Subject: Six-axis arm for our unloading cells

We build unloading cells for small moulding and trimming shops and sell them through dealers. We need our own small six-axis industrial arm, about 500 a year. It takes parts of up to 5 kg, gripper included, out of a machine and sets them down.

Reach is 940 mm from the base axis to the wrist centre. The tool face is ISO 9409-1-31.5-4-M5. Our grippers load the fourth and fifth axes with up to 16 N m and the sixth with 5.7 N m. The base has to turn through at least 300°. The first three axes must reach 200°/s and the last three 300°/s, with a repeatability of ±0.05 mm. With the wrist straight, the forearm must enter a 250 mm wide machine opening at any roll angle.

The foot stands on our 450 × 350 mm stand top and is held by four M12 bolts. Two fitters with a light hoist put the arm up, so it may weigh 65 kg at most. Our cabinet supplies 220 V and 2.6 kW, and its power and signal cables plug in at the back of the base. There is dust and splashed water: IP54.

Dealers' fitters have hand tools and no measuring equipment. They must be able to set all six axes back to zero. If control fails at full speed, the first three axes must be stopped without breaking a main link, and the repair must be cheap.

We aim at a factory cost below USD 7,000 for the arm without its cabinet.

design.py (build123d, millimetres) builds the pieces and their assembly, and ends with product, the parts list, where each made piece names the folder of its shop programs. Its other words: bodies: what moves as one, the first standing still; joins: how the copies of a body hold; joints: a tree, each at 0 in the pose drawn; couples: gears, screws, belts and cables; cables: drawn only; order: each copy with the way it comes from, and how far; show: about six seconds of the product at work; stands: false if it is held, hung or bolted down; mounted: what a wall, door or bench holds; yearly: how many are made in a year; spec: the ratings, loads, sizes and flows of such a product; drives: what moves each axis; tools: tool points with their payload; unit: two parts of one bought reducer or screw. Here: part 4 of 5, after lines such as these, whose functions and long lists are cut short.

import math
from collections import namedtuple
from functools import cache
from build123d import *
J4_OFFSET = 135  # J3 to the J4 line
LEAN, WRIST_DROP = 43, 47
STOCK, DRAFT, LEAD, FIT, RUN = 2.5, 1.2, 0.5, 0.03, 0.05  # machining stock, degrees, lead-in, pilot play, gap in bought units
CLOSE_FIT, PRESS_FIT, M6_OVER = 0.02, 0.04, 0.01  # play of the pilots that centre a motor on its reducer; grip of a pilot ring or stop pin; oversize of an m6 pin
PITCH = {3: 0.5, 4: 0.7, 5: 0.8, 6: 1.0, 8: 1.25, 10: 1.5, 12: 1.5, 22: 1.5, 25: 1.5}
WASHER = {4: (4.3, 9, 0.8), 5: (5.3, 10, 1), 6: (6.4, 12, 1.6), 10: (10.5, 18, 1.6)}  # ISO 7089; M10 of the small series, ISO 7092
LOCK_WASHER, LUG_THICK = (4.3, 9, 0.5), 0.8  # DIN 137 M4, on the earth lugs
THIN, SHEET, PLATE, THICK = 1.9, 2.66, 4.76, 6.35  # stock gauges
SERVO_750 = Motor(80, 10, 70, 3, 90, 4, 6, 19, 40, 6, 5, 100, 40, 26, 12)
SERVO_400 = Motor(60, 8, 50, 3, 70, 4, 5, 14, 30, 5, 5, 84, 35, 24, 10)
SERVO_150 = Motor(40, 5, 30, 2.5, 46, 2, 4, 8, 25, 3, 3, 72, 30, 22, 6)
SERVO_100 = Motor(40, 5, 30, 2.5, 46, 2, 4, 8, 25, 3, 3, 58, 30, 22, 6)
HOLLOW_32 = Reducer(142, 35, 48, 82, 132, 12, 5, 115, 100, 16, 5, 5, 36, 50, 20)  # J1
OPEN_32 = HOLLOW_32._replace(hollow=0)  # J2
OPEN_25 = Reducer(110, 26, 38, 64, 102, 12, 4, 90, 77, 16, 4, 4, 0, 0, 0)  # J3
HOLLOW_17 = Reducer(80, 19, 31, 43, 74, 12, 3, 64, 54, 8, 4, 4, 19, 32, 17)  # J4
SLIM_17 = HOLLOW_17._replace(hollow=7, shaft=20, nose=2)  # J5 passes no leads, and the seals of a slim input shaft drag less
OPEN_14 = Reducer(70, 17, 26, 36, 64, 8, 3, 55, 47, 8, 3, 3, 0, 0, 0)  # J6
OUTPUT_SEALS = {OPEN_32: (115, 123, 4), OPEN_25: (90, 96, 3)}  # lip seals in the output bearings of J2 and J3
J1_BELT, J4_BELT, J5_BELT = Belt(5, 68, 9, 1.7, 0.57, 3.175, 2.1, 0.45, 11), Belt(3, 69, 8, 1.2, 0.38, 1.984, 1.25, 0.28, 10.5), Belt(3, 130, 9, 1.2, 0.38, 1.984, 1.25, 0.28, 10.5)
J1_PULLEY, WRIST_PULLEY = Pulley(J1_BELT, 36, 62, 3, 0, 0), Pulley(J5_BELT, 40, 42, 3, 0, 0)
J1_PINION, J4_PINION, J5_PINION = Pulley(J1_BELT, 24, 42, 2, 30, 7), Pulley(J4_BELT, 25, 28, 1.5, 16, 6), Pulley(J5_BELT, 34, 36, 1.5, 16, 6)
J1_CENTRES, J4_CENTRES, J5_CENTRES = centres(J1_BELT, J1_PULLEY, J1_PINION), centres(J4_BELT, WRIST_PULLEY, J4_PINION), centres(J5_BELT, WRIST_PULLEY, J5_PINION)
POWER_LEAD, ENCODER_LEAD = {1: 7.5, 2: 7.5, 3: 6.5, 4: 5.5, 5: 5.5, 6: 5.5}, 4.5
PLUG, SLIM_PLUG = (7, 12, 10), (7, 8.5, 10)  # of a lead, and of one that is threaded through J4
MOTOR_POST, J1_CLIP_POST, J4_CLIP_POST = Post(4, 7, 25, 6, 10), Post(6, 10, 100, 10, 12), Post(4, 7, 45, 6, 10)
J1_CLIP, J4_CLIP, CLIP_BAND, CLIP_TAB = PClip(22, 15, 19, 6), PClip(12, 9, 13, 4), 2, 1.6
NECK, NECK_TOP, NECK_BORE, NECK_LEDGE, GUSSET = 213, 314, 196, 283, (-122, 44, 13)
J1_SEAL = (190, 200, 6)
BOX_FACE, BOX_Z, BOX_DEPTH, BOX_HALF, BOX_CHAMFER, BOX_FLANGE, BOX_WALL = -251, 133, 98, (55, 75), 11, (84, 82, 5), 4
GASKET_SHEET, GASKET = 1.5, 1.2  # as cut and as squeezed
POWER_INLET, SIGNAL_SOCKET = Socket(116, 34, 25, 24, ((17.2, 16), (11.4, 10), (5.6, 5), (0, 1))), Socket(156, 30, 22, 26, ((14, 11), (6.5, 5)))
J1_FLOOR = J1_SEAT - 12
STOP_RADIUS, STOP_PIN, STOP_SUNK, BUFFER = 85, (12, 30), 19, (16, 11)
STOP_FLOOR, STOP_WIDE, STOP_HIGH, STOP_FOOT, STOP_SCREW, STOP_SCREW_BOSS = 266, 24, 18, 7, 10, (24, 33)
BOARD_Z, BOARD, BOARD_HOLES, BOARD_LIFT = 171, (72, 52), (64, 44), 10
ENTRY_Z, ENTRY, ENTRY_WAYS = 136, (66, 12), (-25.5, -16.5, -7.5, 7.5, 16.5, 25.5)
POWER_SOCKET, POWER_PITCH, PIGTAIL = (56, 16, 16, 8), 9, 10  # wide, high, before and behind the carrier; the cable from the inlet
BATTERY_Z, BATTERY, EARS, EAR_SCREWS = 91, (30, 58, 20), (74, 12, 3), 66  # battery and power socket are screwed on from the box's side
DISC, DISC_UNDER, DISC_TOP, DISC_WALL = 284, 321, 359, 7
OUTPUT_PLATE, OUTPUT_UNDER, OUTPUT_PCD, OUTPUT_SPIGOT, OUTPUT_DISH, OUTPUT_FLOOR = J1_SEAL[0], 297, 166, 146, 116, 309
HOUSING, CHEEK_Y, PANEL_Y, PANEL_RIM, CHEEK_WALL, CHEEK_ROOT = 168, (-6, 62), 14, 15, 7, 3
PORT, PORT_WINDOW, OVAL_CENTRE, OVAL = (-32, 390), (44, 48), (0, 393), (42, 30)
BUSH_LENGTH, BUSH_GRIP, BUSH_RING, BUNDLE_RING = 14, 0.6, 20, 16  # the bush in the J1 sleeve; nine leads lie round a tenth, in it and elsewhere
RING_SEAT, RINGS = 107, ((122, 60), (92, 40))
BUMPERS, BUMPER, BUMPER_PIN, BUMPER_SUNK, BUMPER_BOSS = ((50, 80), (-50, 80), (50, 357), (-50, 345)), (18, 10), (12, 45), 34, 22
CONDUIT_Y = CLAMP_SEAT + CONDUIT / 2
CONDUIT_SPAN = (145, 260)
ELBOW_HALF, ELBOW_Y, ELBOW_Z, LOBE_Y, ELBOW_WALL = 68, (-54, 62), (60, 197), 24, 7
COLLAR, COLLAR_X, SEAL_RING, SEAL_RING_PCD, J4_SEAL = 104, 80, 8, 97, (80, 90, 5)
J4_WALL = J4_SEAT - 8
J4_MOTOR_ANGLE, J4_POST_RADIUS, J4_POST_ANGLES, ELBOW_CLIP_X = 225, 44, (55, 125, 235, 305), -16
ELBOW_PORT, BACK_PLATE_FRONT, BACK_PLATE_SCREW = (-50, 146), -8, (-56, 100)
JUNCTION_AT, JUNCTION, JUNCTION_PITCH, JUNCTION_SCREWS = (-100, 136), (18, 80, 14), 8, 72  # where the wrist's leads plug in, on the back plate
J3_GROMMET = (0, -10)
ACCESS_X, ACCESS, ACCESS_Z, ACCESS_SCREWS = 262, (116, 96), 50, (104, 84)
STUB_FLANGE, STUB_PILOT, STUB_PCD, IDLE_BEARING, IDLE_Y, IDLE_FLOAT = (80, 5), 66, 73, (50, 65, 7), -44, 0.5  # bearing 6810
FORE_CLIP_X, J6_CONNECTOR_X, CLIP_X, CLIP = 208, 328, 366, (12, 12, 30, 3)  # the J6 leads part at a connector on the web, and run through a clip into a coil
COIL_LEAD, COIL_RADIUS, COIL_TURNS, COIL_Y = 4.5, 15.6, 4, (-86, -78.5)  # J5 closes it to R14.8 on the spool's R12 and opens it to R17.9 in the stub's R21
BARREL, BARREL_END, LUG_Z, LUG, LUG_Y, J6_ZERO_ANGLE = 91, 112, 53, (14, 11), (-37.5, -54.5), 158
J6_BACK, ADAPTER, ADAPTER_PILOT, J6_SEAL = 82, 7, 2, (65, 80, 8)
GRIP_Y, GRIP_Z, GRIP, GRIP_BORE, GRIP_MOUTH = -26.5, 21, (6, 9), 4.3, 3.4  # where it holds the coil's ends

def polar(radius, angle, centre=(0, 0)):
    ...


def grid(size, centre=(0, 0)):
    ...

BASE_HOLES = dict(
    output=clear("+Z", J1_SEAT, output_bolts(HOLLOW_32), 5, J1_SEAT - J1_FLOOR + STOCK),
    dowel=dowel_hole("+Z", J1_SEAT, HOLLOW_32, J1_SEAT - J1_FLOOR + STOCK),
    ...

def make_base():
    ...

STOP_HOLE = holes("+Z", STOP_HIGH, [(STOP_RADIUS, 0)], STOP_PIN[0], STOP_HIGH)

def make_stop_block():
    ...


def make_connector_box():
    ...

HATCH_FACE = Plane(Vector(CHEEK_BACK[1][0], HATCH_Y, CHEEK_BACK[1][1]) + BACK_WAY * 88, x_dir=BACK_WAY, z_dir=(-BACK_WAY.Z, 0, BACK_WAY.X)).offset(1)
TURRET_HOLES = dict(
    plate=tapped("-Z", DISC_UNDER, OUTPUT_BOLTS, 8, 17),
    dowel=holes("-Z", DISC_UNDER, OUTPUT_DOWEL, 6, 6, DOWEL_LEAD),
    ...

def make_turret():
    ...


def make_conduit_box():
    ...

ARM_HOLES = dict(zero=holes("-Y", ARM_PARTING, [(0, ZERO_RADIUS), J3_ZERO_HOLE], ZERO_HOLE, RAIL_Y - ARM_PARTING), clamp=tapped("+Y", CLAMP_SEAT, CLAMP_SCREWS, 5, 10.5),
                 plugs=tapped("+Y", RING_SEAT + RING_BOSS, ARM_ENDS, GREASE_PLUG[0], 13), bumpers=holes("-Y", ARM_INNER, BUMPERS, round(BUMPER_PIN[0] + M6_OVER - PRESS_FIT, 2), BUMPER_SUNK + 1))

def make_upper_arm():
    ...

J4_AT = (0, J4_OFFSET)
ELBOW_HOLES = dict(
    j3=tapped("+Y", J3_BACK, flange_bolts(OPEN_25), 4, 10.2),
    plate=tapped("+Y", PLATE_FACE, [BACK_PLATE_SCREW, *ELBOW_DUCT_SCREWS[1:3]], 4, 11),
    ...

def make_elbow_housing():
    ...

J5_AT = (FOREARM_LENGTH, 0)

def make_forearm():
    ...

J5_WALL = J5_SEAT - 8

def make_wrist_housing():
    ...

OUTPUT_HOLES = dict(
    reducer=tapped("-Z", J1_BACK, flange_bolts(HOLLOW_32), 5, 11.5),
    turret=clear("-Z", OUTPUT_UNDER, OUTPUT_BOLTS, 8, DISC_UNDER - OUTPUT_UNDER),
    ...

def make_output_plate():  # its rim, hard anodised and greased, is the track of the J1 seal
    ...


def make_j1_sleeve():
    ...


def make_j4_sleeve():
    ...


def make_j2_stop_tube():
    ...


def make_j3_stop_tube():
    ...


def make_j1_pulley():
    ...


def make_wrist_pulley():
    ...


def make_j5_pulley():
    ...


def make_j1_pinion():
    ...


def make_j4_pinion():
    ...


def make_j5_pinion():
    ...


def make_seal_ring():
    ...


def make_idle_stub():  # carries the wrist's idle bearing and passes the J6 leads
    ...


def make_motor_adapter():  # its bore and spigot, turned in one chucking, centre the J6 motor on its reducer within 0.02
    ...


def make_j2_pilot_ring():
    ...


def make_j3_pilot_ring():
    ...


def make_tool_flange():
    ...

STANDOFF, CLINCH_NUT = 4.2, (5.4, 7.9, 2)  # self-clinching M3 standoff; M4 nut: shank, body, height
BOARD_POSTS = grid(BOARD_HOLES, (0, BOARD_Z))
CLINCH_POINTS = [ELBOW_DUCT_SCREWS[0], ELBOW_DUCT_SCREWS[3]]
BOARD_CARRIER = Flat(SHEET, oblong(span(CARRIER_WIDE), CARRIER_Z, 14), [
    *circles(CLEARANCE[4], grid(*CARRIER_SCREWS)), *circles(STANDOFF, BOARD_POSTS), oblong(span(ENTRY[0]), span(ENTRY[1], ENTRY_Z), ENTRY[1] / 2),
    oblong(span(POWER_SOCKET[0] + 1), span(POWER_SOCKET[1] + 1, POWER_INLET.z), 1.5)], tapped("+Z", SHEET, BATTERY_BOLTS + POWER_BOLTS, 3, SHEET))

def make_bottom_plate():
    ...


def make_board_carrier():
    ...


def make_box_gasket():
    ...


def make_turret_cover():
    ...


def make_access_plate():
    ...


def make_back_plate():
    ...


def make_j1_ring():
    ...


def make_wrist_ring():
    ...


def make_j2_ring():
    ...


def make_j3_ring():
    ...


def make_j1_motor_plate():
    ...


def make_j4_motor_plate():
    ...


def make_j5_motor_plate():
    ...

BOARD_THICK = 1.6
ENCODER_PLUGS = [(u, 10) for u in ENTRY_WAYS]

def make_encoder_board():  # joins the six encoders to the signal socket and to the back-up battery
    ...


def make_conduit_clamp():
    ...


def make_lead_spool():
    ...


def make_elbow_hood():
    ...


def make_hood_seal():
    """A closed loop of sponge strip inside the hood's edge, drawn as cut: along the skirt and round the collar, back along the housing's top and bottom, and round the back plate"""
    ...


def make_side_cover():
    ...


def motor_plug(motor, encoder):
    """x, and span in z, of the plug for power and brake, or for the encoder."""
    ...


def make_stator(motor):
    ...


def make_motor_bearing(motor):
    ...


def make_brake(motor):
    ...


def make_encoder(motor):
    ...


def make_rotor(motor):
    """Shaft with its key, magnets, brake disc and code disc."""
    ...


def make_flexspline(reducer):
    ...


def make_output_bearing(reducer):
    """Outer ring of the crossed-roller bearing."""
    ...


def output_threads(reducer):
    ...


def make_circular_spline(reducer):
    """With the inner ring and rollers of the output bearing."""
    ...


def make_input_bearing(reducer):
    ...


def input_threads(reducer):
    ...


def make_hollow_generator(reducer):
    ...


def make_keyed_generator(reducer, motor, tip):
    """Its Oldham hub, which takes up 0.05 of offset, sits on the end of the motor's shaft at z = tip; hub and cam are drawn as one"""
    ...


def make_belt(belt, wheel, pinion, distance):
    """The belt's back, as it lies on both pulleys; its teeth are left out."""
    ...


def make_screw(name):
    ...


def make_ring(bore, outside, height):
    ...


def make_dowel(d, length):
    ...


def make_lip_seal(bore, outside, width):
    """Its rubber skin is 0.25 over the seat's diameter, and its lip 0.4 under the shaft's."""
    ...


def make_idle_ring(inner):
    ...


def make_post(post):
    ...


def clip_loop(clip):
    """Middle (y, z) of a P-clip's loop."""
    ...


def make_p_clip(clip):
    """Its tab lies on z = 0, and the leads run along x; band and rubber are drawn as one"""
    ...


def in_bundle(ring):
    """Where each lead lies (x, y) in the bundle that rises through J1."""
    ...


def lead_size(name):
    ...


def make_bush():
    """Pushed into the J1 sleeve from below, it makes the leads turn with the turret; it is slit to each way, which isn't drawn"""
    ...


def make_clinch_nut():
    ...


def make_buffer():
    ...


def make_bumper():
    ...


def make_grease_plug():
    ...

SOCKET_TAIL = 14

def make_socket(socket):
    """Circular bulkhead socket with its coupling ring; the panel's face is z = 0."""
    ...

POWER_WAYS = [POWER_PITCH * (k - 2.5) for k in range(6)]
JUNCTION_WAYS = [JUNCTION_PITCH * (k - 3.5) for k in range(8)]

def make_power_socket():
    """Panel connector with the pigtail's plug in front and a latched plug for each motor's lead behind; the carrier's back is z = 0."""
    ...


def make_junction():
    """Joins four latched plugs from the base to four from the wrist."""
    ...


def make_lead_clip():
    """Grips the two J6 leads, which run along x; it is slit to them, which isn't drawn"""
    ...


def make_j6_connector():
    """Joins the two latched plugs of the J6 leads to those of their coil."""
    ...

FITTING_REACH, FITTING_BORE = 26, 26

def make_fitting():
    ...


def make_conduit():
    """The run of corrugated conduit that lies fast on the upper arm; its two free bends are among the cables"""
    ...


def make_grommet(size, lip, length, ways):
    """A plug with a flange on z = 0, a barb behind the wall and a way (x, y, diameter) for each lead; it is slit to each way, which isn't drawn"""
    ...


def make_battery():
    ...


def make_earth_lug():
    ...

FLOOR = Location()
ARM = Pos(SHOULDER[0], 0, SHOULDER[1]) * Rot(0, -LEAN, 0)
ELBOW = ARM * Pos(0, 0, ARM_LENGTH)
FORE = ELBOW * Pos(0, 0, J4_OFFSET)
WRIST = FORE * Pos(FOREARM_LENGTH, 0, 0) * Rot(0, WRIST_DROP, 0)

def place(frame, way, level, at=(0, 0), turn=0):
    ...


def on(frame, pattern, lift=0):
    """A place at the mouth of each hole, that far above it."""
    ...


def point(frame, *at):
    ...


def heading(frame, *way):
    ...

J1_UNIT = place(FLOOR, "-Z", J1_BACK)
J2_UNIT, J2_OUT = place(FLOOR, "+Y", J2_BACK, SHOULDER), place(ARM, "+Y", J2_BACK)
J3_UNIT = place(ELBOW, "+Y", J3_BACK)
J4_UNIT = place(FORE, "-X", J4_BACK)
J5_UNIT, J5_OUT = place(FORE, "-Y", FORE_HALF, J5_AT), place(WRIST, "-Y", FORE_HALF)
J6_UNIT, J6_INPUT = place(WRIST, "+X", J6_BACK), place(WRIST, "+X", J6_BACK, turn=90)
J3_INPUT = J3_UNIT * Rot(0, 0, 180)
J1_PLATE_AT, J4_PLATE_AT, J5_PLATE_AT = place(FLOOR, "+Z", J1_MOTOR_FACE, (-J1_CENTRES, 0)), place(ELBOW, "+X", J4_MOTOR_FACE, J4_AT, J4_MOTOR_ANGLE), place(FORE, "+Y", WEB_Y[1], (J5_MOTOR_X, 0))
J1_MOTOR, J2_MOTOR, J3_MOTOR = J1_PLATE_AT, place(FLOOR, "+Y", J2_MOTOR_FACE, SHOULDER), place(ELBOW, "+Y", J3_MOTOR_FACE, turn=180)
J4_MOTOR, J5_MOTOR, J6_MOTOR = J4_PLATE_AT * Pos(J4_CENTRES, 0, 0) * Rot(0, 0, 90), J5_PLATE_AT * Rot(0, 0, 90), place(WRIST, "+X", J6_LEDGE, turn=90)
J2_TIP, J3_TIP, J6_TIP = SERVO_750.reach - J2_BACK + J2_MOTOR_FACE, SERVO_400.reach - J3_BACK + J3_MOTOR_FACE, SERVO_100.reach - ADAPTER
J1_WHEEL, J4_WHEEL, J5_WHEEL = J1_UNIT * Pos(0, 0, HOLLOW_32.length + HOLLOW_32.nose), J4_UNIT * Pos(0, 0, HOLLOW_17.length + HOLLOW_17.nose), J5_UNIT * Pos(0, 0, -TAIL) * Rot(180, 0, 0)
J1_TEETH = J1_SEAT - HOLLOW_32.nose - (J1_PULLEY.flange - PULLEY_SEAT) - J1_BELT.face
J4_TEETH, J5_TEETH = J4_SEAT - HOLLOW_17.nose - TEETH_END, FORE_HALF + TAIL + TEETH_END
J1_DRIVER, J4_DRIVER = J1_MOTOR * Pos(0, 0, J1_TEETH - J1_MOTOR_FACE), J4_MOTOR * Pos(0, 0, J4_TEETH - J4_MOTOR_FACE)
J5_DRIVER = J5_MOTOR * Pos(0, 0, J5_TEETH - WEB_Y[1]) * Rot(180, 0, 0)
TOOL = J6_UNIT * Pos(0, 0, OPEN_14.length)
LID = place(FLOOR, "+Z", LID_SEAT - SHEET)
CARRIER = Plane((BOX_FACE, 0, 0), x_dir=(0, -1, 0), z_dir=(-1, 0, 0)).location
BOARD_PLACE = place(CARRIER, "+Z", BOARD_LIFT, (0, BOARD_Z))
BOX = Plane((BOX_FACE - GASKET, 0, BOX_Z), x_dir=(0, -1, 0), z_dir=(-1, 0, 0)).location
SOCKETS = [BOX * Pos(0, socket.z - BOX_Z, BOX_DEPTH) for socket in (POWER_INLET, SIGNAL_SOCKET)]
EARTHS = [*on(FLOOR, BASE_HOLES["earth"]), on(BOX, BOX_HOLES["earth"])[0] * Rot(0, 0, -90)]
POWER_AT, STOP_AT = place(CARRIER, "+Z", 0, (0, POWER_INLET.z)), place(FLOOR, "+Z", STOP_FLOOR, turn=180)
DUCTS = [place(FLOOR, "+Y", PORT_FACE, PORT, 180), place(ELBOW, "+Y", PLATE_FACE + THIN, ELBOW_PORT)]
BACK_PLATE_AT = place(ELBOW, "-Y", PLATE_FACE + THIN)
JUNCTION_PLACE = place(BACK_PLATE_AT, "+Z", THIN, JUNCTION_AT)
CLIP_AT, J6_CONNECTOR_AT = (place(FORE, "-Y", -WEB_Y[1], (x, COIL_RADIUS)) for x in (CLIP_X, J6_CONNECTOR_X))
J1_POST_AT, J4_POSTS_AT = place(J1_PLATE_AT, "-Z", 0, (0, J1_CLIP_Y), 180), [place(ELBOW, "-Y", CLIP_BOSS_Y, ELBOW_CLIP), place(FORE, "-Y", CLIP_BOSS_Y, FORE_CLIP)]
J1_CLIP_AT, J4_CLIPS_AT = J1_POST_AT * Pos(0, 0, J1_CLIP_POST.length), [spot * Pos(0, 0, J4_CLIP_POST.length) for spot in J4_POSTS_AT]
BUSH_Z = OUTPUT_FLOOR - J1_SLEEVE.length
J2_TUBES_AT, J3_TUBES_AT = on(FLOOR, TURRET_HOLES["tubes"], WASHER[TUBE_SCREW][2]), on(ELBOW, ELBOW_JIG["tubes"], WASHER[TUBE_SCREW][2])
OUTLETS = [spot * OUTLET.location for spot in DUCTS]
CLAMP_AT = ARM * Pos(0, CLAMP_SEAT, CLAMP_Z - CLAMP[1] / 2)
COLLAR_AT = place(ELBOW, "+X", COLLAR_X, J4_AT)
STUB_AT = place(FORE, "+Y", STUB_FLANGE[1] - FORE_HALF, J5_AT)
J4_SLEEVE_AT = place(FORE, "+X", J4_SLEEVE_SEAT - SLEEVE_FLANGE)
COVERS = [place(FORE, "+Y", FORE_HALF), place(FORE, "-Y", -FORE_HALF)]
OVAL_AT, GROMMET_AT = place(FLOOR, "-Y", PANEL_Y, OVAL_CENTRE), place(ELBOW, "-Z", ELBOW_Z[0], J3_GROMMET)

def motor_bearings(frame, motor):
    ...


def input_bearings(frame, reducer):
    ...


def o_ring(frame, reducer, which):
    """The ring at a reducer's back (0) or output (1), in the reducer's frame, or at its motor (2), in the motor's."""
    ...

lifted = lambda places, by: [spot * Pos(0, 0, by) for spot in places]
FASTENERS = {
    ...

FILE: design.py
    "turret cover": ("Button screw M3x8", "turret", on(FLOOR, TURRET_HOLES["hatch"], SHEET)),
    "board": ("Screw M3x8", "base", [place(BOARD_PLACE, "+Z", BOARD_THICK, at) for at in grid(BOARD_HOLES)]),
    "battery": ("Button screw M3x6", "base", on(CARRIER, BOARD_CARRIER.taps, EARS[2])[:2]),
    "power socket": ("Button screw M3x6", "base", on(CARRIER, BOARD_CARRIER.taps, EARS[2])[2:]),
    "carrier": ("Button screw M4x10", "base", on(FLOOR, BASE_HOLES["carrier"], SHEET)),
    "bottom plate": ("Button screw M4x10", "base", on(FLOOR, BASE_HOLES["lid"], SHEET)),
    "earth": ("Screw M4x10", "base", lifted(EARTHS[:2], LUG_THICK + LOCK_WASHER[2])),
    "box earth": ("Screw M4x10", "base", lifted(EARTHS[2:], LUG_THICK + LOCK_WASHER[2])),
    "foot washer": ("Washer M5", "base", on(FLOOR, BASE_HOLES["foot"])),
    "foot earth": ("Screw M5x12", "base", on(FLOOR, BASE_HOLES["foot"], WASHER[5][2])),
    "connector box": ("Screw M5x16", "base", on(FLOOR, BASE_HOLES["box"], GASKET + BOX_FLANGE[2])),
}
STANDARDS = {"Screw": "ISO4762", "Button screw": "ISO7380", "Set screw": "ISO4026", "Washer": "ISO7089", "Dowel": "ISO2338"}


def standard(name):
    kind, size = name.rsplit(" ", 1)
    return f"{STANDARDS[kind]} {size}"


def fasteners(name):
    """All copies of that standard part, in their places."""
    kind, size = name.rsplit(" ", 1)
    shape = make_dowel(*map(int, size.split("x"))) if kind == "Dowel" else make_ring(*WASHER[int(size[1:])]) if kind == "Washer" else make_screw(standard(name))
    return [spot * shape for size, _, places in FASTENERS.values() if size == name for spot in places]


def copies(*sets):
    """The names of the copies in those sets of fasteners."""
    found, counts = [], {}
    for key, (name, _, places) in FASTENERS.items():
        first = counts.get(name, 0)
        counts[name] = first + len(places)
        found += [f"{name}-{first + k + 1}" for k in range(len(places))] * (key in sets)
    return found


if __name__ == "__main__":
    wrist_ring, side_cover, access_plate, conduit_box, fitting = make_wrist_ring(), make_side_cover(), make_access_plate(), make_conduit_box(), make_fitting()
    j2_tube, j3_tube, clinch_nut, grease_plug, standoff = make_j2_stop_tube(), make_j3_stop_tube(), make_clinch_nut(), make_grease_plug(), make_ring(3, STANDOFF, BOARD_LIFT)
    assembly = Compound(children=[
        FLOOR * make_base(),  # Base-1
        LID * make_bottom_plate(),  # Bottom plate-1
        BOX * Pos(0, 0, -(GASKET + GASKET_SHEET) / 2) * make_box_gasket(),  # Box gasket-1
        BOX * make_connector_box(),  # Connector box-1
        SOCKETS[0] * make_socket(POWER_INLET),  # Power inlet-1
        POWER_AT * make_power_socket(),  # Power socket-1
        SOCKETS[1] * make_socket(SIGNAL_SOCKET),  # Signal socket-1
        *[spot * make_earth_lug() for spot in EARTHS],  # Earth lug
        *[spot * make_ring(*LOCK_WASHER) for spot in lifted(EARTHS, LUG_THICK)],  # Lock washer
        CARRIER * make_board_carrier(),  # Board carrier-1
        place(CARRIER, "+Z", SHEET, (0, ENTRY_Z)) * make_grommet(ENTRY, 2, SHEET, [(u, 0, ENCODER_LEAD) for u in ENTRY_WAYS]),  # Entry grommet-1
        *[place(CARRIER, "+Z", 0, at) * standoff for at in BOARD_POSTS],  # Standoff
        BOARD_PLACE * make_encoder_board(),  # Encoder board-1
        place(CARRIER, "+Z", SHEET, (0, BATTERY_Z), 90) * make_battery(),  # Battery pack-1
        STOP_AT * make_stop_block(),  # Stop block-1
        *[spot * make_dowel(STOP_PIN[0] + M6_OVER, STOP_PIN[1]) for spot in on(STOP_AT, STOP_HOLE, -STOP_HIGH) + on(FLOOR, OUTPUT_HOLES["stop"], -STOP_SUNK)],  # Stop pin
        on(STOP_AT, STOP_HOLE)[0] * make_buffer(),  # Stop buffer-1
        Pos(0, 0, NECK_TOP - J1_SEAL[2]) * make_lip_seal(*J1_SEAL),  # J1 lip seal-1
        place(FLOOR, "-Z", J1_FLOOR) * make_j1_ring(),  # J1 ring-1
        J1_PLATE_AT * make_j1_motor_plate(),  # J1 motor plate-1
        J1_POST_AT * make_post(J1_CLIP_POST),  # J1 clip post-1
        J1_CLIP_AT * make_p_clip(J1_CLIP),  # J1 clip-1
        J1_DRIVER * make_j1_pinion(),  # J1 pinion-1
        J1_WHEEL * make_j1_pulley(),  # J1 pulley-1
        place(FLOOR, "+Z", J1_TEETH + J1_BELT.face / 2, turn=180) * make_belt(J1_BELT, J1_PULLEY, J1_PINION, J1_CENTRES),  # J1 belt-1
        J1_UNIT * make_flexspline(HOLLOW_32),  # J1 flexspline-1
        J1_UNIT * make_output_bearing(HOLLOW_32),  # J1 output bearing-1
        J1_UNIT * make_circular_spline(HOLLOW_32),  # J1 circular spline-1
        J1_UNIT * make_hollow_generator(HOLLOW_32),  # J1 wave generator-1
        *[spot * make_input_bearing(HOLLOW_32) for spot in input_bearings(J1_UNIT, HOLLOW_32)],  # J1 input bearing
        *[spot * make_stator(SERVO_750) for spot in (J1_MOTOR, J2_MOTOR)],  # Stator 750 W
        *[spot * make_rotor(SERVO_750) for spot in (J1_MOTOR, J2_MOTOR)],  # Rotor 750 W
        *[spot * make_brake(SERVO_750) for spot in (J1_MOTOR, J2_MOTOR)],  # Brake 750 W
        *[spot * make_encoder(SERVO_750) for spot in (J1_MOTOR, J2_MOTOR)],  # Encoder 750 W
        *[spot * make_motor_bearing(SERVO_750) for frame in (J1_MOTOR, J2_MOTOR) for spot in motor_bearings(frame, SERVO_750)],  # Motor bearing 750 W
        FLOOR * make_output_plate(),  # Output plate-1
        Pos(0, 0, OUTPUT_FLOOR) * make_j1_sleeve(),  # J1 sleeve-1
        Pos(0, 0, BUSH_Z) * make_bush(),  # J1 bush-1
        FLOOR * make_turret(),  # Turret-1
        on(FLOOR, TURRET_HOLES["reset"], -LEAD)[0] * grease_plug,  # Reset plug-1
        *[spot * j2_tube for spot in J2_TUBES_AT],  # J2 stop tube
        HATCH_FACE.location * make_turret_cover(),  # Turret cover-1
        OVAL_AT * make_grommet((OVAL[0] - 6, OVAL[1] - 6), 3, CHEEK_WALL, [(-6, 0, POWER_LEAD[2]), (6, 0, ENCODER_LEAD)]),  # Oval grommet-1
        J2_UNIT * make_flexspline(OPEN_32),  # J2 flexspline-1
        J2_UNIT * make_output_bearing(OPEN_32),  # J2 output bearing-1
        J2_UNIT * Pos(0, 0, OPEN_32.ring - OUTPUT_SEALS[OPEN_32][2]) * make_lip_seal(*OUTPUT_SEALS[OPEN_32]),  # J2 output seal-1
        J2_UNIT * make_j2_pilot_ring(),  # J2 pilot ring-1
        J2_OUT * make_circular_spline(OPEN_32),  # J2 circular spline-1
        J2_UNIT * make_keyed_generator(OPEN_32, SERVO_750, J2_TIP),  # J2 wave generator-1
        o_ring(J2_UNIT, OPEN_32, 0),  # O-ring 110x2-1
        o_ring(J2_UNIT, OPEN_32, 1),  # O-ring 86x2-1
        o_ring(J2_MOTOR, OPEN_32, 2),  # O-ring 70x1.5-1
        ARM * make_upper_arm(),  # Upper arm-1
        *[spot * grease_plug for spot in on(ARM, ARM_HOLES["plugs"])],  # Grease plug
        *[spot * make_dowel(BUMPER_PIN[0] + M6_OVER, BUMPER_PIN[1]) for spot in on(ARM, ARM_HOLES["bumpers"], -BUMPER_SUNK)],  # Bumper pin
        *[spot * make_bumper() for spot in on(ARM, ARM_HOLES["bumpers"])],  # Bumper
        place(ARM, "+Y", RING_SEAT) * make_j2_ring(),  # J2 ring-1
        place(ELBOW, "+Y", RING_SEAT) * make_j3_ring(),  # J3 ring-1
        *[spot * conduit_box for spot in DUCTS],  # Conduit box
        *[spot * fitting for spot in OUTLETS],  # Conduit fitting
        ARM * Pos(0, CONDUIT_Y, 0) * make_conduit(),  # Conduit-1
        CLAMP_AT * make_conduit_clamp(),  # Conduit clamp-1
        ELBOW * make_elbow_housing(),  # Elbow housing-1
        *[spot * j3_tube for spot in J3_TUBES_AT],  # J3 stop tube
        *[spot * make_post(J4_CLIP_POST) for spot in J4_POSTS_AT],  # J4 clip post
        *[spot * make_p_clip(J4_CLIP) for spot in J4_CLIPS_AT],  # J4 clip
        ELBOW * make_elbow_hood(),  # Elbow hood-1
        ELBOW * make_hood_seal(),  # Hood seal-1
        JUNCTION_PLACE * make_junction(),  # Wrist connector-1
        BACK_PLATE_AT * make_back_plate(),  # Back plate-1
        *[place(BACK_PLATE_AT, "+Z", THIN, at) * clinch_nut for at in CLINCH_POINTS],  # Clinch nut
        GROMMET_AT * make_grommet((18, 18), 2, ELBOW_WALL + 0.5, [(3.5, 0, POWER_LEAD[3]), (-4, 0, ENCODER_LEAD)]),  # Round grommet-1
        J3_UNIT * make_flexspline(OPEN_25),  # J3 flexspline-1
        J3_UNIT * make_output_bearing(OPEN_25),  # J3 output bearing-1

        J3_UNIT * Pos(0, 0, OPEN_25.ring - OUTPUT_SEALS[OPEN_25][2]) * make_lip_seal(*OUTPUT_SEALS[OPEN_25]),  # J3 output seal-1
        J3_UNIT * make_j3_pilot_ring(),  # J3 pilot ring-1
        J3_UNIT * make_circular_spline(OPEN_25),  # J3 circular spline-1
        J3_INPUT * make_keyed_generator(OPEN_25, SERVO_400, J3_TIP),  # J3 wave generator-1
        o_ring(J3_UNIT, OPEN_25, 0),  # O-ring 84x1.5-1
        o_ring(J3_UNIT, OPEN_25, 1),  # O-ring 67x1.5-1
        o_ring(J3_MOTOR, OPEN_25, 2),  # O-ring 50x1.5-1
        J3_MOTOR * make_stator(SERVO_400),  # Stator 400 W-1
        J3_MOTOR * make_rotor(SERVO_400),  # Rotor 400 W-1
        J3_MOTOR * make_brake(SERVO_400),  # Brake 400 W-1
        J3_MOTOR * make_encoder(SERVO_400),  # Encoder 400 W-1
        *[spot * make_motor_bearing(SERVO_400) for spot in motor_bearings(J3_MOTOR, SERVO_400)],  # Motor bearing 400 W
        COLLAR_AT * make_seal_ring(),  # Seal ring-1
        COLLAR_AT * Pos(0, 0, SEAL_RING - J4_SEAL[2]) * make_lip_seal(*J4_SEAL),  # J4 lip seal-1
        *[spot * make_post(MOTOR_POST) for spot in on(ELBOW, ELBOW_HOLES["posts"])],  # Motor post
        J4_PLATE_AT * make_j4_motor_plate(),  # J4 motor plate-1
        J4_DRIVER * make_j4_pinion(),  # J4 pinion-1
        place(ELBOW, "+X", J4_TEETH + J4_BELT.face / 2, J4_AT, J4_MOTOR_ANGLE) * make_belt(J4_BELT, WRIST_PULLEY, J4_PINION, J4_CENTRES),  # J4 belt-1
        J4_WHEEL * make_wrist_pulley(),  # Wrist pulley-1
        *[spot * wrist_ring for spot in (place(ELBOW, "-X", J4_WALL, J4_AT), place(WRIST, "-Y", J5_WALL))],  # Wrist ring
        J4_UNIT * make_flexspline(HOLLOW_17),  # Wrist flexspline-1
        J4_UNIT * make_output_bearing(HOLLOW_17),  # Wrist output bearing-1
        J4_UNIT * make_circular_spline(HOLLOW_17),  # Wrist circular spline-1
        J4_UNIT * make_hollow_generator(HOLLOW_17),  # Wrist wave generator-1
        *[spot * make_input_bearing(HOLLOW_17) for spot in input_bearings(J4_UNIT, HOLLOW_17)],  # Wrist input bearing
        J5_WHEEL * make_j5_pulley(),  # J5 pulley-1
        J5_UNIT * make_flexspline(SLIM_17),  # J5 flexspline-1
        J5_UNIT * make_output_bearing(SLIM_17),  # J5 output bearing-1
        J5_OUT * make_circular_spline(SLIM_17),  # J5 circular spline-1
        J5_UNIT * make_hollow_generator(SLIM_17),  # J5 wave generator-1
        *[spot * make_input_bearing(SLIM_17) for spot in input_bearings(J5_UNIT, SLIM_17)],  # J5 input bearing
        *[spot * make_stator(SERVO_150) for spot in (J4_MOTOR, J5_MOTOR)],  # Stator 150 W
        *[spot * make_rotor(SERVO_150) for spot in (J4_MOTOR, J5_MOTOR)],  # Rotor 150 W
        *[spot * make_brake(SERVO_150) for spot in (J4_MOTOR, J5_MOTOR)],  # Brake 150 W
        *[spot * make_encoder(SERVO_150) for spot in (J4_MOTOR, J5_MOTOR)],  # Encoder 150 W
        *[spot * make_motor_bearing(SERVO_150) for frame in (J4_MOTOR, J5_MOTOR) for spot in motor_bearings(frame, SERVO_150)],  # Motor bearing 150 W
        FORE * make_forearm(),  # Forearm-1
        J4_SLEEVE_AT * make_j4_sleeve(),  # J4 sleeve-1
        *[spot * side_cover for spot in COVERS],  # Side cover
        place(FORE, "+Z", ACCESS_Z, (ACCESS_X, 0)) * access_plate,  # Top plate-1
        place(FORE, "-Z", -ACCESS_Z, (ACCESS_X, 0)) * access_plate,  # Under plate-1
        J5_PLATE_AT * make_j5_motor_plate(),  # J5 motor plate-1
        J5_DRIVER * make_j5_pinion(),  # J5 pinion-1
        place(FORE, "+Y", J5_TEETH - J5_BELT.face / 2, J5_AT, 180) * make_belt(J5_BELT, WRIST_PULLEY, J5_PINION, J5_CENTRES),  # J5 belt-1
        STUB_AT * make_idle_stub(),  # Idle stub-1
        CLIP_AT * make_lead_clip(),  # Lead clip-1
        J6_CONNECTOR_AT * make_j6_connector(),  # J6 connector-1
        WRIST * make_lead_spool(),  # Lead spool-1
        place(WRIST, "+Y", IDLE_Y) * make_idle_ring(True),  # Idle bearing inner-1
        place(WRIST, "+Y", IDLE_Y) * make_idle_ring(False),  # Idle bearing outer-1
        WRIST * make_wrist_housing(),  # Wrist housing-1
        J6_MOTOR * make_motor_adapter(),  # Motor adapter-1
        J6_MOTOR * make_stator(SERVO_100),  # Stator 100 W-1
        J6_MOTOR * make_rotor(SERVO_100),  # Rotor 100 W-1
        J6_MOTOR * make_brake(SERVO_100),  # Brake 100 W-1
        J6_MOTOR * make_encoder(SERVO_100),  # Encoder 100 W-1
        *[spot * make_motor_bearing(SERVO_100) for spot in motor_bearings(J6_MOTOR, SERVO_100)],  # Motor bearing 100 W
        J6_UNIT * make_flexspline(OPEN_14),  # J6 flexspline-1
        J6_UNIT * make_output_bearing(OPEN_14),  # J6 output bearing-1
        J6_UNIT * make_circular_spline(OPEN_14),  # J6 circular spline-1
        J6_INPUT * make_keyed_generator(OPEN_14, SERVO_100, J6_TIP),  # J6 wave generator-1
        o_ring(J6_UNIT, OPEN_14, 0),  # O-ring 37x1-1
        o_ring(J6_UNIT, OPEN_14, 1),  # O-ring 39x1-1
        o_ring(J6_MOTOR, OPEN_14, 2),  # O-ring 30x1-1
        place(WRIST, "+X", BARREL_END - J6_SEAL[2]) * make_lip_seal(*J6_SEAL),  # J6 lip seal-1
        TOOL * make_tool_flange(),  # Tool flange-1
        *fasteners("Button screw M3x6"),  # Button screw M3x6
        *fasteners("Button screw M3x8"),  # Button screw M3x8
        *fasteners("Button screw M3x10"),  # Button screw M3x10
        *fasteners("Button screw M4x10"),  # Button screw M4x10
        *fasteners("Button screw M4x12"),  # Button screw M4x12
        *fasteners("Dowel 3x8"),  # Dowel 3x8
        *fasteners("Dowel 4x10"),  # Dowel 4x10
        *fasteners("Dowel 5x10"),  # Dowel 5x10
        *fasteners("Dowel 6x14"),  # Dowel 6x14
        *fasteners("Dowel 8x32"),  # Dowel 8x32
        *fasteners("Screw M3x8"),  # Screw M3x8
        *fasteners("Screw M3x12"),  # Screw M3x12
        *fasteners("Screw M3x14"),  # Screw M3x14
        *fasteners("Screw M3x16"),  # Screw M3x16
        *fasteners("Screw M3x20"),  # Screw M3x20
        *fasteners("Screw M3x25"),  # Screw M3x25
        *fasteners("Screw M3x30"),  # Screw M3x30
        *fasteners("Screw M4x10"),  # Screw M4x10
        *fasteners("Screw M4x12"),  # Screw M4x12
        *fasteners("Screw M4x20"),  # Screw M4x20
        *fasteners("Screw M4x35"),  # Screw M4x35
        *fasteners("Screw M4x40"),  # Screw M4x40
        *fasteners("Screw M5x12"),  # Screw M5x12
        *fasteners("Screw M5x16"),  # Screw M5x16
        *fasteners("Screw M5x20"),  # Screw M5x20
        *fasteners("Screw M5x25"),  # Screw M5x25
        *fasteners("Screw M5x40"),  # Screw M5x40
        *fasteners("Screw M5x45"),  # Screw M5x45
        *fasteners("Screw M5x50"),  # Screw M5x50
        *fasteners("Screw M6x12"),  # Screw M6x12
        *fasteners("Screw M6x16"),  # Screw M6x16
        *fasteners("Screw M6x20"),  # Screw M6x20
        *fasteners("Screw M8x30"),  # Screw M8x30
        *fasteners("Screw M10x30"),  # Screw M10x30
        *fasteners("Set screw M3x4"),  # Set screw M3x4
        *fasteners("Set screw M4x5"),  # Set screw M4x5
        *fasteners("Washer M4"),  # Washer M4
        *fasteners("Washer M5"),  # Washer M5
        *fasteners("Washer M6"),  # Washer M6
        *fasteners("Washer M10"),  # Washer M10
    ])


# ================================================================ the product
RED, DARK, BLACK = "#d0100e paint", "#3c3c3e paint", "blackened steel"


def made(folder, material, finish, *patterns):
    piece = {"folder": folder, "material": material, "finish": finish}
    return piece | ({"threads": threads(*patterns)} if patterns else {})


def threads(*patterns):
    return [{"male": False, "d": p.thread[0], "pitch": PITCH[p.thread[0]], "from": point(m.location, 0, 0, 0), "to": point(m.location, 0, 0, -p.thread[1])} for p in patterns for m in p.mouths]


def thread(male, d, start, end, at=(0, 0)):
    return {"male": male, "d": d, "pitch": PITCH[d], "from": [*at, start], "to": [*at, end]}


def bought(name, material, finish, grams, tapped_holes=()):
    return {"bought": name, "material": material, "finish": finish, "grams": grams} | ({"threads": list(tapped_holes)} if tapped_holes else {})


def servo_pieces(watts, motor, torque, grams):
    name = f"AC servo motor {watts} W 220 V, {torque} N m, {motor.side} mm flange, with shaft seal, 24 V brake and 17-bit absolute encoder"
    shares = dict(Stator=(0.53, "#3c3c3e paint"), Rotor=(0.22, "steel"), Brake=(0.18, "#3c3c3e paint"), Encoder=(0.04, "#3c3c3e plastic"))
    pieces = {f"{part} {watts} W": bought(name, "steel", finish, round(grams * share)) for part, (share, finish) in shares.items()}
    pieces[f"Rotor {watts} W"]["threads"] = [thread(False, motor.tap, motor.reach, motor.reach - 11)]
    return pieces | {f"Motor bearing {watts} W": bought(name, "steel", "steel", round(grams * 0.015))}


def reducer_pieces(joint, reducer, size, ratio, grams):
    inlet = f"sealed with {reducer.shaft} mm hollow shaft" if reducer.hollow else "keyed input with Oldham hub"
    name = f"strain wave reducer size {size}, {ratio}:1, {inlet}, {'sealed ' * (reducer in OUTPUT_SEALS)}crossed-roller output bearing"
    parts = {"flexspline": (), "output bearing": (), "circular spline": threads(output_threads(reducer)), "wave generator": threads(*input_threads(reducer)) if reducer.hollow else (), "input bearing": ()}
    pieces = {f"{joint} {part}": bought(name, "steel", "steel", weight, tapped_holes) for (part, tapped_holes), weight in zip(parts.items(), grams)}
    return pieces | ({f"{joint} output seal": bought(name, "rubber NBR", "black rubber", 6)} if reducer in OUTPUT_SEALS else {})


def post_piece(post, grams):
    return bought(f"hexagon spacer M{post.size} x {post.length}, male and female", "steel", "zinc steel", grams,
                  [thread(True, post.size, 0, -post.stud), thread(False, post.size, post.length, post.length - post.tapped)])


def clip_piece(clip, grams):
    return bought(f"rubber-lined P-clip DIN 3016, {clip.bore} x {clip.wide}", "steel", "black rubber", grams)


def belt_piece(belt):
    return bought(f"timing belt HTD {belt.pitch * belt.teeth}-{belt.pitch}M-{belt.width}", "rubber CR", "black rubber", round(belt.pitch**2 * belt.teeth * belt.width * 0.0008))


def servo(watts, n=1):
    """The copies of one motor: its rotor, then what stands still."""
    return [f"{part} {watts} W-{n}" for part in ("Rotor", "Stator", "Brake", "Encoder")] + [f"Motor bearing {watts} W-{2 * n - k}" for k in (1, 0)]


def unit(joint, reducer):
    """The copies of one reducer: the wave generator, those of its circular spline, those of its flexspline."""
    bearings = [[f"{joint} input bearing-{k}"] * bool(reducer.hollow) for k in (2, 1)]
    seal = [f"{joint} output seal-1"] * (reducer in OUTPUT_SEALS)
    return [f"{joint} wave generator-1"], [f"{joint} circular spline-1", *bearings[0]], [f"{joint} flexspline-1", f"{joint} output bearing-1", *bearings[1], *seal]


M1, M2, M3, M4, M5, M6 = servo(750), servo(750, 2), servo(400), servo(150), servo(150, 2), servo(100)
R1, R2, R3, R4, R5, R6 = unit("J1", HOLLOW_32), unit("J2", OPEN_32), unit("J3", OPEN_25), unit("Wrist", HOLLOW_17), unit("J5", SLIM_17), unit("J6", OPEN_14)
POSTS, STANDOFFS, BUMPER_PINS, BUMPER_SLEEVES = ([f"{name}-{k}" for k in (1, 2, 3, 4)] for name in ("Motor post", "Standoff", "Bumper pin", "Bumper"))
TUBES = {n: [f"J{n} stop tube-{k}" for k in (1, 2)] for n in (2, 3)}
BODIES = {
    "base": ["Base-1"],
    "turret": ["Turret-1", "Output plate-1", "Stop pin-2", "J2 pilot ring-1", "J1 sleeve-1", "Turret cover-1", "Oval grommet-1", "Conduit box-1", "Conduit fitting-1", "O-ring 110x2-1", "O-ring 70x1.5-1",
               "J1 bush-1", "Reset plug-1", *TUBES[2], *R1[2], *R2[2], *M2[1:]],
    "upper arm": ["Upper arm-1", "J2 ring-1", "J3 ring-1", "Conduit-1", "Conduit clamp-1", "Grease plug-1", "Grease plug-2", "O-ring 86x2-1", "O-ring 67x1.5-1", *BUMPER_PINS, *BUMPER_SLEEVES, *R2[1], *R3[1]],
    "elbow": ["Elbow housing-1", "Elbow hood-1", "Back plate-1", "Clinch nut-1", "Clinch nut-2", "Round grommet-1", "Conduit box-2", "Conduit fitting-2", "O-ring 84x1.5-1", "O-ring 50x1.5-1", "Seal ring-1",
              "Hood seal-1", "Wrist connector-1", "J3 pilot ring-1", "Wrist ring-1", "J4 lip seal-1", "J4 motor plate-1", "J4 belt-1", "J4 clip post-1", "J4 clip-1", *TUBES[3], *POSTS, *R3[2], *R4[1], *M3[1:], *M4[1:]],
    "forearm": ["Forearm-1", "J4 sleeve-1", "Side cover-1", "Side cover-2", "Top plate-1", "Under plate-1", "J5 motor plate-1", "J5 belt-1", "Idle stub-1", "Idle bearing inner-1", "Lead clip-1",
                "J6 connector-1", "J4 clip post-2", "J4 clip-2", *R4[2], *R5[2], *M5[1:]],
    "wrist": ["Wrist housing-1", "Wrist ring-2", "Idle bearing outer-1", "Motor adapter-1", "O-ring 37x1-1", "O-ring 30x1-1", "J6 lip seal-1", "Lead spool-1", *R5[1], *R6[2], *M6[1:]],
    "flange": ["Tool flange-1", "O-ring 39x1-1", *R6[1]],
    "J1 input": [*R1[0], "J1 pulley-1"], "J1 rotor": [M1[0], "J1 pinion-1"], "J2 rotor": [M2[0], *R2[0]], "J3 rotor": [M3[0], *R3[0]],
    "J4 input": [*R4[0], "Wrist pulley-1"], "J4 rotor": [M4[0], "J4 pinion-1"], "J5 input": [*R5[0], "J5 pulley-1"], "J5 rotor": [M5[0], "J5 pinion-1"], "J6 rotor": [M6[0], *R6[0]]}
for key, (_, body, _) in FASTENERS.items():
    BODIES[body] += copies(key)

UP, DOWN, LEFT, RIGHT, FRONT, REAR = [0, 0, 1], [0, 0, -1], [0, 1, 0], [0, -1, 0], [1, 0, 0], [-1, 0, 0]
AHEAD, BEHIND, ABOVE, BELOW, OUTWARD = heading(FORE, 1, 0, 0), heading(FORE, -1, 0, 0), heading(FORE, 0, 0, 1), heading(FORE, 0, 0, -1), heading(WRIST, 1, 0, 0)
INWARD = heading(WRIST, -1, 0, 0)


def hinge(name, on_body, moves, frame, axis, limits=None):
    return {"name": name, "type": "hinge", "on": on_body, "moves": moves, "at": point(frame, 0, 0, 0), "axis": axis} | ({"range": limits} if limits else {})


def put(names, way=None, travel=0):
    return {"put": [names] if isinstance(names, str) else names} | ({"from": way, "travel": travel} if way else {})


def fasten(key, travel=None):
    """A step that brings a set of fasteners in along their own axis."""
    name, _, places = FASTENERS[key]
    length = int(name.rpartition("x")[2]) if "x" in name else 5
    return put(copies(key), heading(places[0], 0, 0, 1), travel or length + 3)


def group(name, steps, way, travel):
    return [{"group": name, "steps": steps}, put("@" + name, way, travel)]


def whole(reducer):
    return [name for names in reducer for name in names]


def belt_drive(n, motor, shaft_way, motor_way, pinion_travel):
    return [put(f"J{n} motor plate-1"), put(motor, motor_way, 50), fasten(f"J{n} motor"), put(f"J{n} pinion-1", shaft_way, pinion_travel), fasten(f"J{n} pinion")]


def belted_drive(n, motor, shaft_way, motor_way, pinion_travel, travel):
    """The endless belt is laid on the reducer's pulley and the pinion enters its slack loop, or at J5 the belt goes on after the pinion, and the motor plate is slid tight; "wound" is the nearest word"""
    belt, drive = [put(f"J{n} belt-1") | {"in_place": "wound"}], group(f"J{n} drive", belt_drive(n, motor, shaft_way, motor_way, pinion_travel), shaft_way if n == 5 else motor_way, travel)
    return [*(drive + belt if n == 5 else belt + drive), fasten(f"J{n} washers"), fasten(f"J{n} plate")]


def conduit_end(n, key):
    return [put(f"Conduit box-{n}", LEFT, 10), fasten(f"{key} box"), put(f"Conduit fitting-{n}", heading(OUTLETS[n - 1], 0, 0, 1), 12), fasten(f"{key} fitting")]


def stop_tubes(n, places):
    rows = (copies(f"J{n} tube washers"), copies(f"J{n} tubes"), TUBES[n])
    return [put(name, heading(spot, 0, 0, 1), 15) for names in rows for name, spot in zip(names, places)]


def p_clip(joint, n, key, way, travel):
    return [put(f"{joint} clip post-{n}", way, travel), put(f"{joint} clip-{n}", way, travel), fasten(key)]


# The harness has no steps of its own. The coil is wound on its spool on the bench, and plugged to the J6 motor through the empty bearing seat; the stub passes over it,
# and is all that comes out to change it. The other leads are threaded once conduit and carrier are on, through J4 one by one from the forearm, slim plug first:
# the last needs 15.4 of the sleeve's 16.5. Bush and clips are then closed round them
ORDER = [
    put("Base-1"), fasten("zero pin"), fasten("J1 dowel", 75), fasten("foot washer", 12), fasten("foot earth", 22),
    *group("J1 stop", [put("Stop block-1"), put("Stop pin-1", UP, 20), put("Stop buffer-1", UP, 15)], UP, 50), fasten("stop washers", 45), fasten("stop block", 65), put("J1 lip seal-1", UP, 10),
    *group("turntable", [
        put("Output plate-1"), put("Stop pin-2", DOWN, 22), fasten("plate dowel"), put("J1 sleeve-1", UP, 115), fasten("J1 sleeve"), put("Turret-1", UP, 30), fasten("output plate"),
        put(whole(R1), DOWN, 100), fasten("J1 flange"), put("J1 pulley-1", DOWN, 30), fasten("J1 pulley")], UP, 110),
    put("J1 ring-1", DOWN, 245), fasten("J1 output"), *belted_drive(1, M1, UP, DOWN, 35, 260),
    put("Reset plug-1", UP, 15), *stop_tubes(2, J2_TUBES_AT), *conduit_end(1, "lower"), put("J2 pilot ring-1", LEFT, 55),
    *group("J2 reducer", [put(whole(R2)), put("O-ring 110x2-1", RIGHT, 20), put("O-ring 86x2-1", LEFT, 10)], LEFT, 70), fasten("J2 flange"),
    put("O-ring 70x1.5-1", RIGHT, 30), put(M2, RIGHT, 70), fasten("J2 motor"), fasten("J2 hub", 40),
    *group("upper arm", [put("Upper arm-1"), fasten("J2 dowel"), fasten("J3 dowel"), put(BUMPER_PINS, RIGHT, 40), put(BUMPER_SLEEVES, RIGHT, 15)], LEFT, 30), put("J2 ring-1", LEFT, 40), fasten("J2 output"),
    *group("elbow", [
        put("Elbow housing-1"), fasten("J4 dowel", 25), *stop_tubes(3, J3_TUBES_AT), put("J3 pilot ring-1", LEFT, 45),
        *group("J3 reducer", [put(whole(R3)), put("O-ring 84x1.5-1", RIGHT, 20), put("O-ring 67x1.5-1", LEFT, 10)], LEFT, 60), fasten("J3 flange"),
        put("Round grommet-1", BELOW, 15), put("O-ring 50x1.5-1", RIGHT, 10), put(M3, RIGHT, 60), fasten("J3 motor"), fasten("J3 hub", 40),
        put("Seal ring-1", AHEAD, 15), fasten("seal ring"), put("J4 lip seal-1", AHEAD, 15)], RIGHT, 30),
    put("J3 ring-1", LEFT, 40), fasten("J3 output"), put(["Grease plug-1", "Grease plug-2"], LEFT, 20),
    *group("forearm", [
        put("Forearm-1"), put("J4 sleeve-1", BEHIND, 20), fasten("J4 sleeve"), put(whole(R4), BEHIND, 90), fasten("J4 flange"), put("Wrist pulley-1", BEHIND, 40), fasten("J4 pulley")], AHEAD, 80),
    put("Wrist ring-1", BEHIND, 130), fasten("J4 output"), put(POSTS, BEHIND, 140), *belted_drive(4, M4, AHEAD, BEHIND, 25, 140),
    *group("wrist", [put("Wrist housing-1"), fasten("J5 dowel")], AHEAD, 140),
    put(whole(R5), LEFT, 60), fasten("J5 flange"), put("Wrist ring-2", RIGHT, 110), fasten("J5 output", 110),
    *group("J6 drive", [
        put("Motor adapter-1"), put("O-ring 30x1-1", INWARD, 10), put(M6, INWARD, 35), fasten("J6 motor"), put("O-ring 37x1-1", OUTWARD, 25),
        put(whole(R6), OUTWARD, 30), fasten("J6 hub"), put("O-ring 39x1-1", OUTWARD, 10)], OUTWARD, 160),
    fasten("J6 flange"), put("J6 lip seal-1", OUTWARD, 15), *group("tool flange", [put("Tool flange-1"), fasten("J6 dowel")], OUTWARD, 20), fasten("J6 output"), put("Lead spool-1", RIGHT, 100),
    *group("idle bearing", [put("Idle stub-1"), put(["Idle bearing inner-1", "Idle bearing outer-1"], LEFT, 15)], RIGHT, 60), fasten("stub"),
    put("J5 pulley-1", LEFT, 20), fasten("J5 pulley"),
    *belted_drive(5, M5, LEFT, RIGHT, 25, 150), put(["Lead clip-1", "J6 connector-1"], RIGHT, 20), fasten("lead clip"),
    *group("back plate", [put("Back plate-1"), put(["Clinch nut-1", "Clinch nut-2", "Wrist connector-1"], RIGHT, 10), fasten("junction")], LEFT, 40), fasten("back plate"),
    *conduit_end(2, "upper"), put("Conduit-1", LEFT, 30), put("Conduit clamp-1", LEFT, 45), fasten("clamp"), put("Oval grommet-1", RIGHT, 15),
    *group("carrier", [
        put("Board carrier-1"), put(STANDOFFS, FRONT, 15), put("Power socket-1", REAR, 25), fasten("power socket"), put("Entry grommet-1", REAR, 10), put("Encoder board-1", REAR, 10), fasten("board")], REAR, 25),
    fasten("carrier"), put("Battery pack-1", REAR, 10), fasten("battery"), put(["Earth lug-1", "Earth lug-2"], REAR, 10), put(["Lock washer-1", "Lock washer-2"], REAR, 10), fasten("earth"),
    put("J1 bush-1", DOWN, 220), *p_clip("J1", 1, "J1 clip", DOWN, 110), *p_clip("J4", 1, "elbow clip", RIGHT, 120), *p_clip("J4", 2, "forearm clip", RIGHT, 140),
    put("Side cover-1", LEFT, 30), fasten("left cover"), put("Side cover-2", RIGHT, 30), fasten("right cover"),
    put("Top plate-1", ABOVE, 10), fasten("top plate"), put("Under plate-1", BELOW, 10), fasten("under plate"),
    *group("hood", [put("Elbow hood-1"), put("Hood seal-1", LEFT, 130)], RIGHT, 160), fasten("hood front"), fasten("hood top"), fasten("hood bottom"),
    put("Turret cover-1", list(HATCH_FACE.z_dir), 10), fasten("turret cover"), put("Bottom plate-1", DOWN, 20), fasten("bottom plate"), put("Box gasket-1", REAR, 10),
    *group("connector box", [put("Connector box-1"), put(["Power inlet-1", "Signal socket-1"], REAR, 20), put("Earth lug-3", FRONT, 90), put("Lock washer-3", FRONT, 90), fasten("box earth", 100)], REAR, 30),
    fasten("connector box")]


# ================================================================ the harness but for its conduit
def stations(body, frame, *corners, radius=0):
    return [(body, Vector(point(frame, *corner)), radius) for corner in corners]


def ways(route):
    """For each corner of a route: where it is, and the headings before and after it."""
    runs = [(b[1] - a[1]).normalized() for a, b in zip(route, route[1:])]
    return zip(route, runs[:1] + runs, runs + runs[-1:])


def beside(route, *offset):
    """The route of a lead that keeps its place in a bundle, starting off by offset."""
    found, offset = [], Vector(offset)
    for (body, here, radius), a, b in ways(route):
        offset -= a * (offset.dot(a + b) / a.dot(a + b))
        inward = offset.dot(b - a) * (a + b).length / max(2 * (b - a).length, 1e-9)
        found.append((body, here + offset, radius and radius - inward))
    return found


def cable(d, finish, route):
    """Straight runs, joined by bends of a little over three diameters; a bend with two bodies flexes between them."""
    through = []
    for (body, here, radius), a, b in ways(route):
        run = (radius or 3.2 * d) * (a - b).length / (a + b).length
        first, second = body if isinstance(body, tuple) else (body, body)
        ends = [(first, here - a * run, a), (second, here + b * run, b)] if run > 0.5 else [(first, here, a)]
        through += [[name, [round(v, 2) for v in at], [round(v, 4) for v in way]] for name, at, way in ends]
    return {"d": d, "finish": finish, "through": through}


def to_plug(body, frame, motor, encoder, *steps):
    """The last corners of a lead, given outward from the middle of its plug; the first step ends on the plug's face."""
    x, levels = motor_plug(motor, encoder)
    middle, half = Vector(x, (motor.side + motor.plug) / 2, sum(levels) / 2), (0.11 * motor.side, motor.plug / 2, (levels[1] - levels[0]) / 2)
    face = [math.copysign(size, step) * bool(step) for size, step in zip(half, steps[0])]
    return stations(body, frame, *[middle + Vector(step) for step in (face, *steps)])[::-1]


# Both bends bow out with the slack that J2 and J3 take up: they are 380 and 340 long, and their longest ways round the arm's eyes are 300 and 305.
# The lower closes to R68 with the arm full back, and then leaves its fitting 30 clear of the arm; the conduit is a polyurethane one, rated for R60 in motion
LOWER_FLEX, UPPER_FLEX = 78, 130
LOWER_BEND = (stations("turret", OUTLETS[0], (0, 0, FITTING_REACH), (0, 0, FITTING_REACH + 30), radius=LOWER_FLEX) + stations(("turret", "upper arm"), ARM, (-90, 288, -48), radius=LOWER_FLEX)
              + stations("upper arm", ARM, (37, 190, 50), (0, CONDUIT_Y, CONDUIT_SPAN[0] - 33), (0, CONDUIT_Y, CONDUIT_SPAN[0]), radius=LOWER_FLEX))
UPPER_BEND = (stations("upper arm", ARM, (0, CONDUIT_Y, CONDUIT_SPAN[1]), (0, CONDUIT_Y, CONDUIT_SPAN[1] + 40), radius=UPPER_FLEX)
              + stations(("upper arm", "elbow"), OUTLETS[1], (0, 0, FITTING_REACH + 147), radius=UPPER_FLEX) + stations("elbow", OUTLETS[1], (0, 0, FITTING_REACH)))
# J1 winds up a loose loop, 400 long, that lies low in the base between clip and bush; J4 twists the straight run between its two clips. There the leads are loose cores in braid
RISER = stations("base", FLOOR, (0, 0, 100), (0, 0, 55), (70, 0, 55)) + stations("base", J1_CLIP_AT, *[(run, *clip_loop(J1_CLIP)) for run in (-145, 50)])
TRUNK = (stations("turret", FLOOR, (0, 0, BUSH_Z + 40), (0, 0, DISC_UNDER + 3), (PORT[0], 52, PORT[1] - 12)) + stations("turret", OUTLETS[0], (0, 0, -12))
         + LOWER_BEND[1:-1] + UPPER_BEND[1:-1] + stations("elbow", OUTLETS[1], (0, 0, -20)) + stations("elbow", ELBOW, (ELBOW_PORT[0], 42, ELBOW_PORT[1] + 4)))
WRIST_RUN = stations("elbow", ELBOW, *[(ELBOW_CLIP_X + run, 0, J4_OFFSET) for run in (-20, 10)]) + stations("forearm", FORE, *[(FORE_CLIP_X + run, 0, 0) for run in (-10, 22)])
IN_WRIST_RUN = {"P5": (2.8, 0), "E5": (0, -4.1), "P6": (-2.8, 0), "E6": (0, 4.1)}
SOCKET_BACK = BOX_FACE - GASKET - BOX_DEPTH + SOCKET_TAIL
PLUG_TOP, LOOP_TOP = BOARD_THICK + 6, 24
JUNCTION_PLUGS = dict(zip(("P5", "E5", "P6", "E6"), zip(JUNCTION_WAYS[4:], JUNCTION_WAYS[:4])))
JUNCTION_FACE, J6_CONNECTOR_FACE, LEAD_COLOUR = JUNCTION[2] + PLUG[2], CLIP[0] / 2 + SLIM_PLUG[2], "#2e2e30 rubber"


def lead(kind, n):
    """The power and brake lead (P) or the encoder lead (E) of joint n, from its plug in the base to its motor, or to the wrist connector."""
    name, encoder = f"{kind}{n}", kind == "E"
    if encoder:
        u = ENTRY_WAYS[n - 1]
        start = stations("base", BOARD_PLACE, (*ENCODER_PLUGS[n - 1], PLUG_TOP), (*ENCODER_PLUGS[n - 1], LOOP_TOP), (u, ENTRY_Z - BOARD_Z, LOOP_TOP)) + stations("base", CARRIER, (u, ENTRY_Z, -24))
    else:
        start = stations("base", POWER_AT, *[(POWER_WAYS[n - 1], 0, -POWER_SOCKET[3] - PLUG[2] - run) for run in (0, 16)])
    if n > 1:
        offset, in_bush = in_bundle(BUNDLE_RING)[name], in_bundle(BUSH_RING)[name]
        start += beside(RISER, *offset, 0)[::-1] + stations("turret", FLOOR, *[(*in_bush, BUSH_Z + run) for run in (-10, BUSH_LENGTH + 6)])
        trunk = beside(TRUNK, *offset, 0)
    if n == 1:
        route = start + to_plug("base", J1_MOTOR, SERVO_750, encoder, (-66.7, 0, 0))
    elif n == 2:
        x = 6 if encoder else -6
        route = start + trunk[:2] + stations("turret", FLOOR, (x + 6, 44, DISC_TOP - 8), (x, 44, OVAL_CENTRE[1]), (x, -12, OVAL_CENTRE[1]))
        route += to_plug("turret", J2_MOTOR, SERVO_750, encoder, (0, 46, 0))
    elif n == 3:
        x = -4 if encoder else 3.5
        route = start + trunk + stations("elbow", ELBOW, (ELBOW_PORT[0] + 2 * x, 22, 138), (x, J3_GROMMET[1], 100), (x, J3_GROMMET[1], 35))
        route += to_plug("elbow", J3_MOTOR, SERVO_400, encoder, (0, 0, 14))[1:]
    elif n == 4:
        route = start + trunk + to_plug("elbow", J4_MOTOR, SERVO_150, encoder, (0, 25, 0))
    else:
        v = JUNCTION_PLUGS[name][0]
        route = start + trunk + stations("elbow", JUNCTION_PLACE, (ELBOW_PORT[0] - JUNCTION_AT[0], v, JUNCTION_FACE + 22), (0, v, JUNCTION_FACE + 22), (0, v, JUNCTION_FACE))
    return cable(lead_size(name), LEAD_COLOUR, route)

def coil(encoder):
    """From the J6 connector and the clip a lead winds round the spool, in turns that take J5's swing by bending; it opens out into the spool's grip and bends to its plug."""
    x, levels = motor_plug(SERVO_100, encoder)
    plug = (WRIST.inverse() * J6_MOTOR * Pos(x - math.copysign(0.11 * SERVO_100.side, x), (SERVO_100.side + SERVO_100.plug) / 2, sum(levels) / 2)).position
    sweep, side = 360 * COIL_TURNS + WRIST_DROP - 180 * encoder, -1 if encoder else 1

    def spot(share):
        opening = max(0, 1 - (1 - share) * sweep / 180)
        u, v = polar(COIL_RADIUS + (GRIP_Z - COIL_RADIUS) * opening**2 * (3 - 2 * opening), 90 + WRIST_DROP - share * sweep)
        return Vector(point(WRIST, u, COIL_Y[encoder] + (GRIP_Y - COIL_Y[encoder]) * share, v))

    count = round(sweep / 90)
    turns = [["forearm" if 2 * k < count else "wrist", [round(v, 2) for v in spot(k / count)], [round(v, 4) for v in (spot(k / count + 0.002) - spot(k / count - 0.002)).normalized()]] for k in range(count)]
    first = cable(COIL_LEAD, LEAD_COLOUR, stations("forearm", FORE, *[(run, COIL_Y[encoder], COIL_RADIUS) for run in (J6_CONNECTOR_X + J6_CONNECTOR_FACE, CLIP_X + 20)]))
    last = cable(COIL_LEAD, LEAD_COLOUR, stations("wrist", WRIST, (0, GRIP_Y, side * GRIP_Z), (plug.X, GRIP_Y, side * GRIP_Z), tuple(plug)))
    return first | {"through": first["through"] + turns + last["through"]}
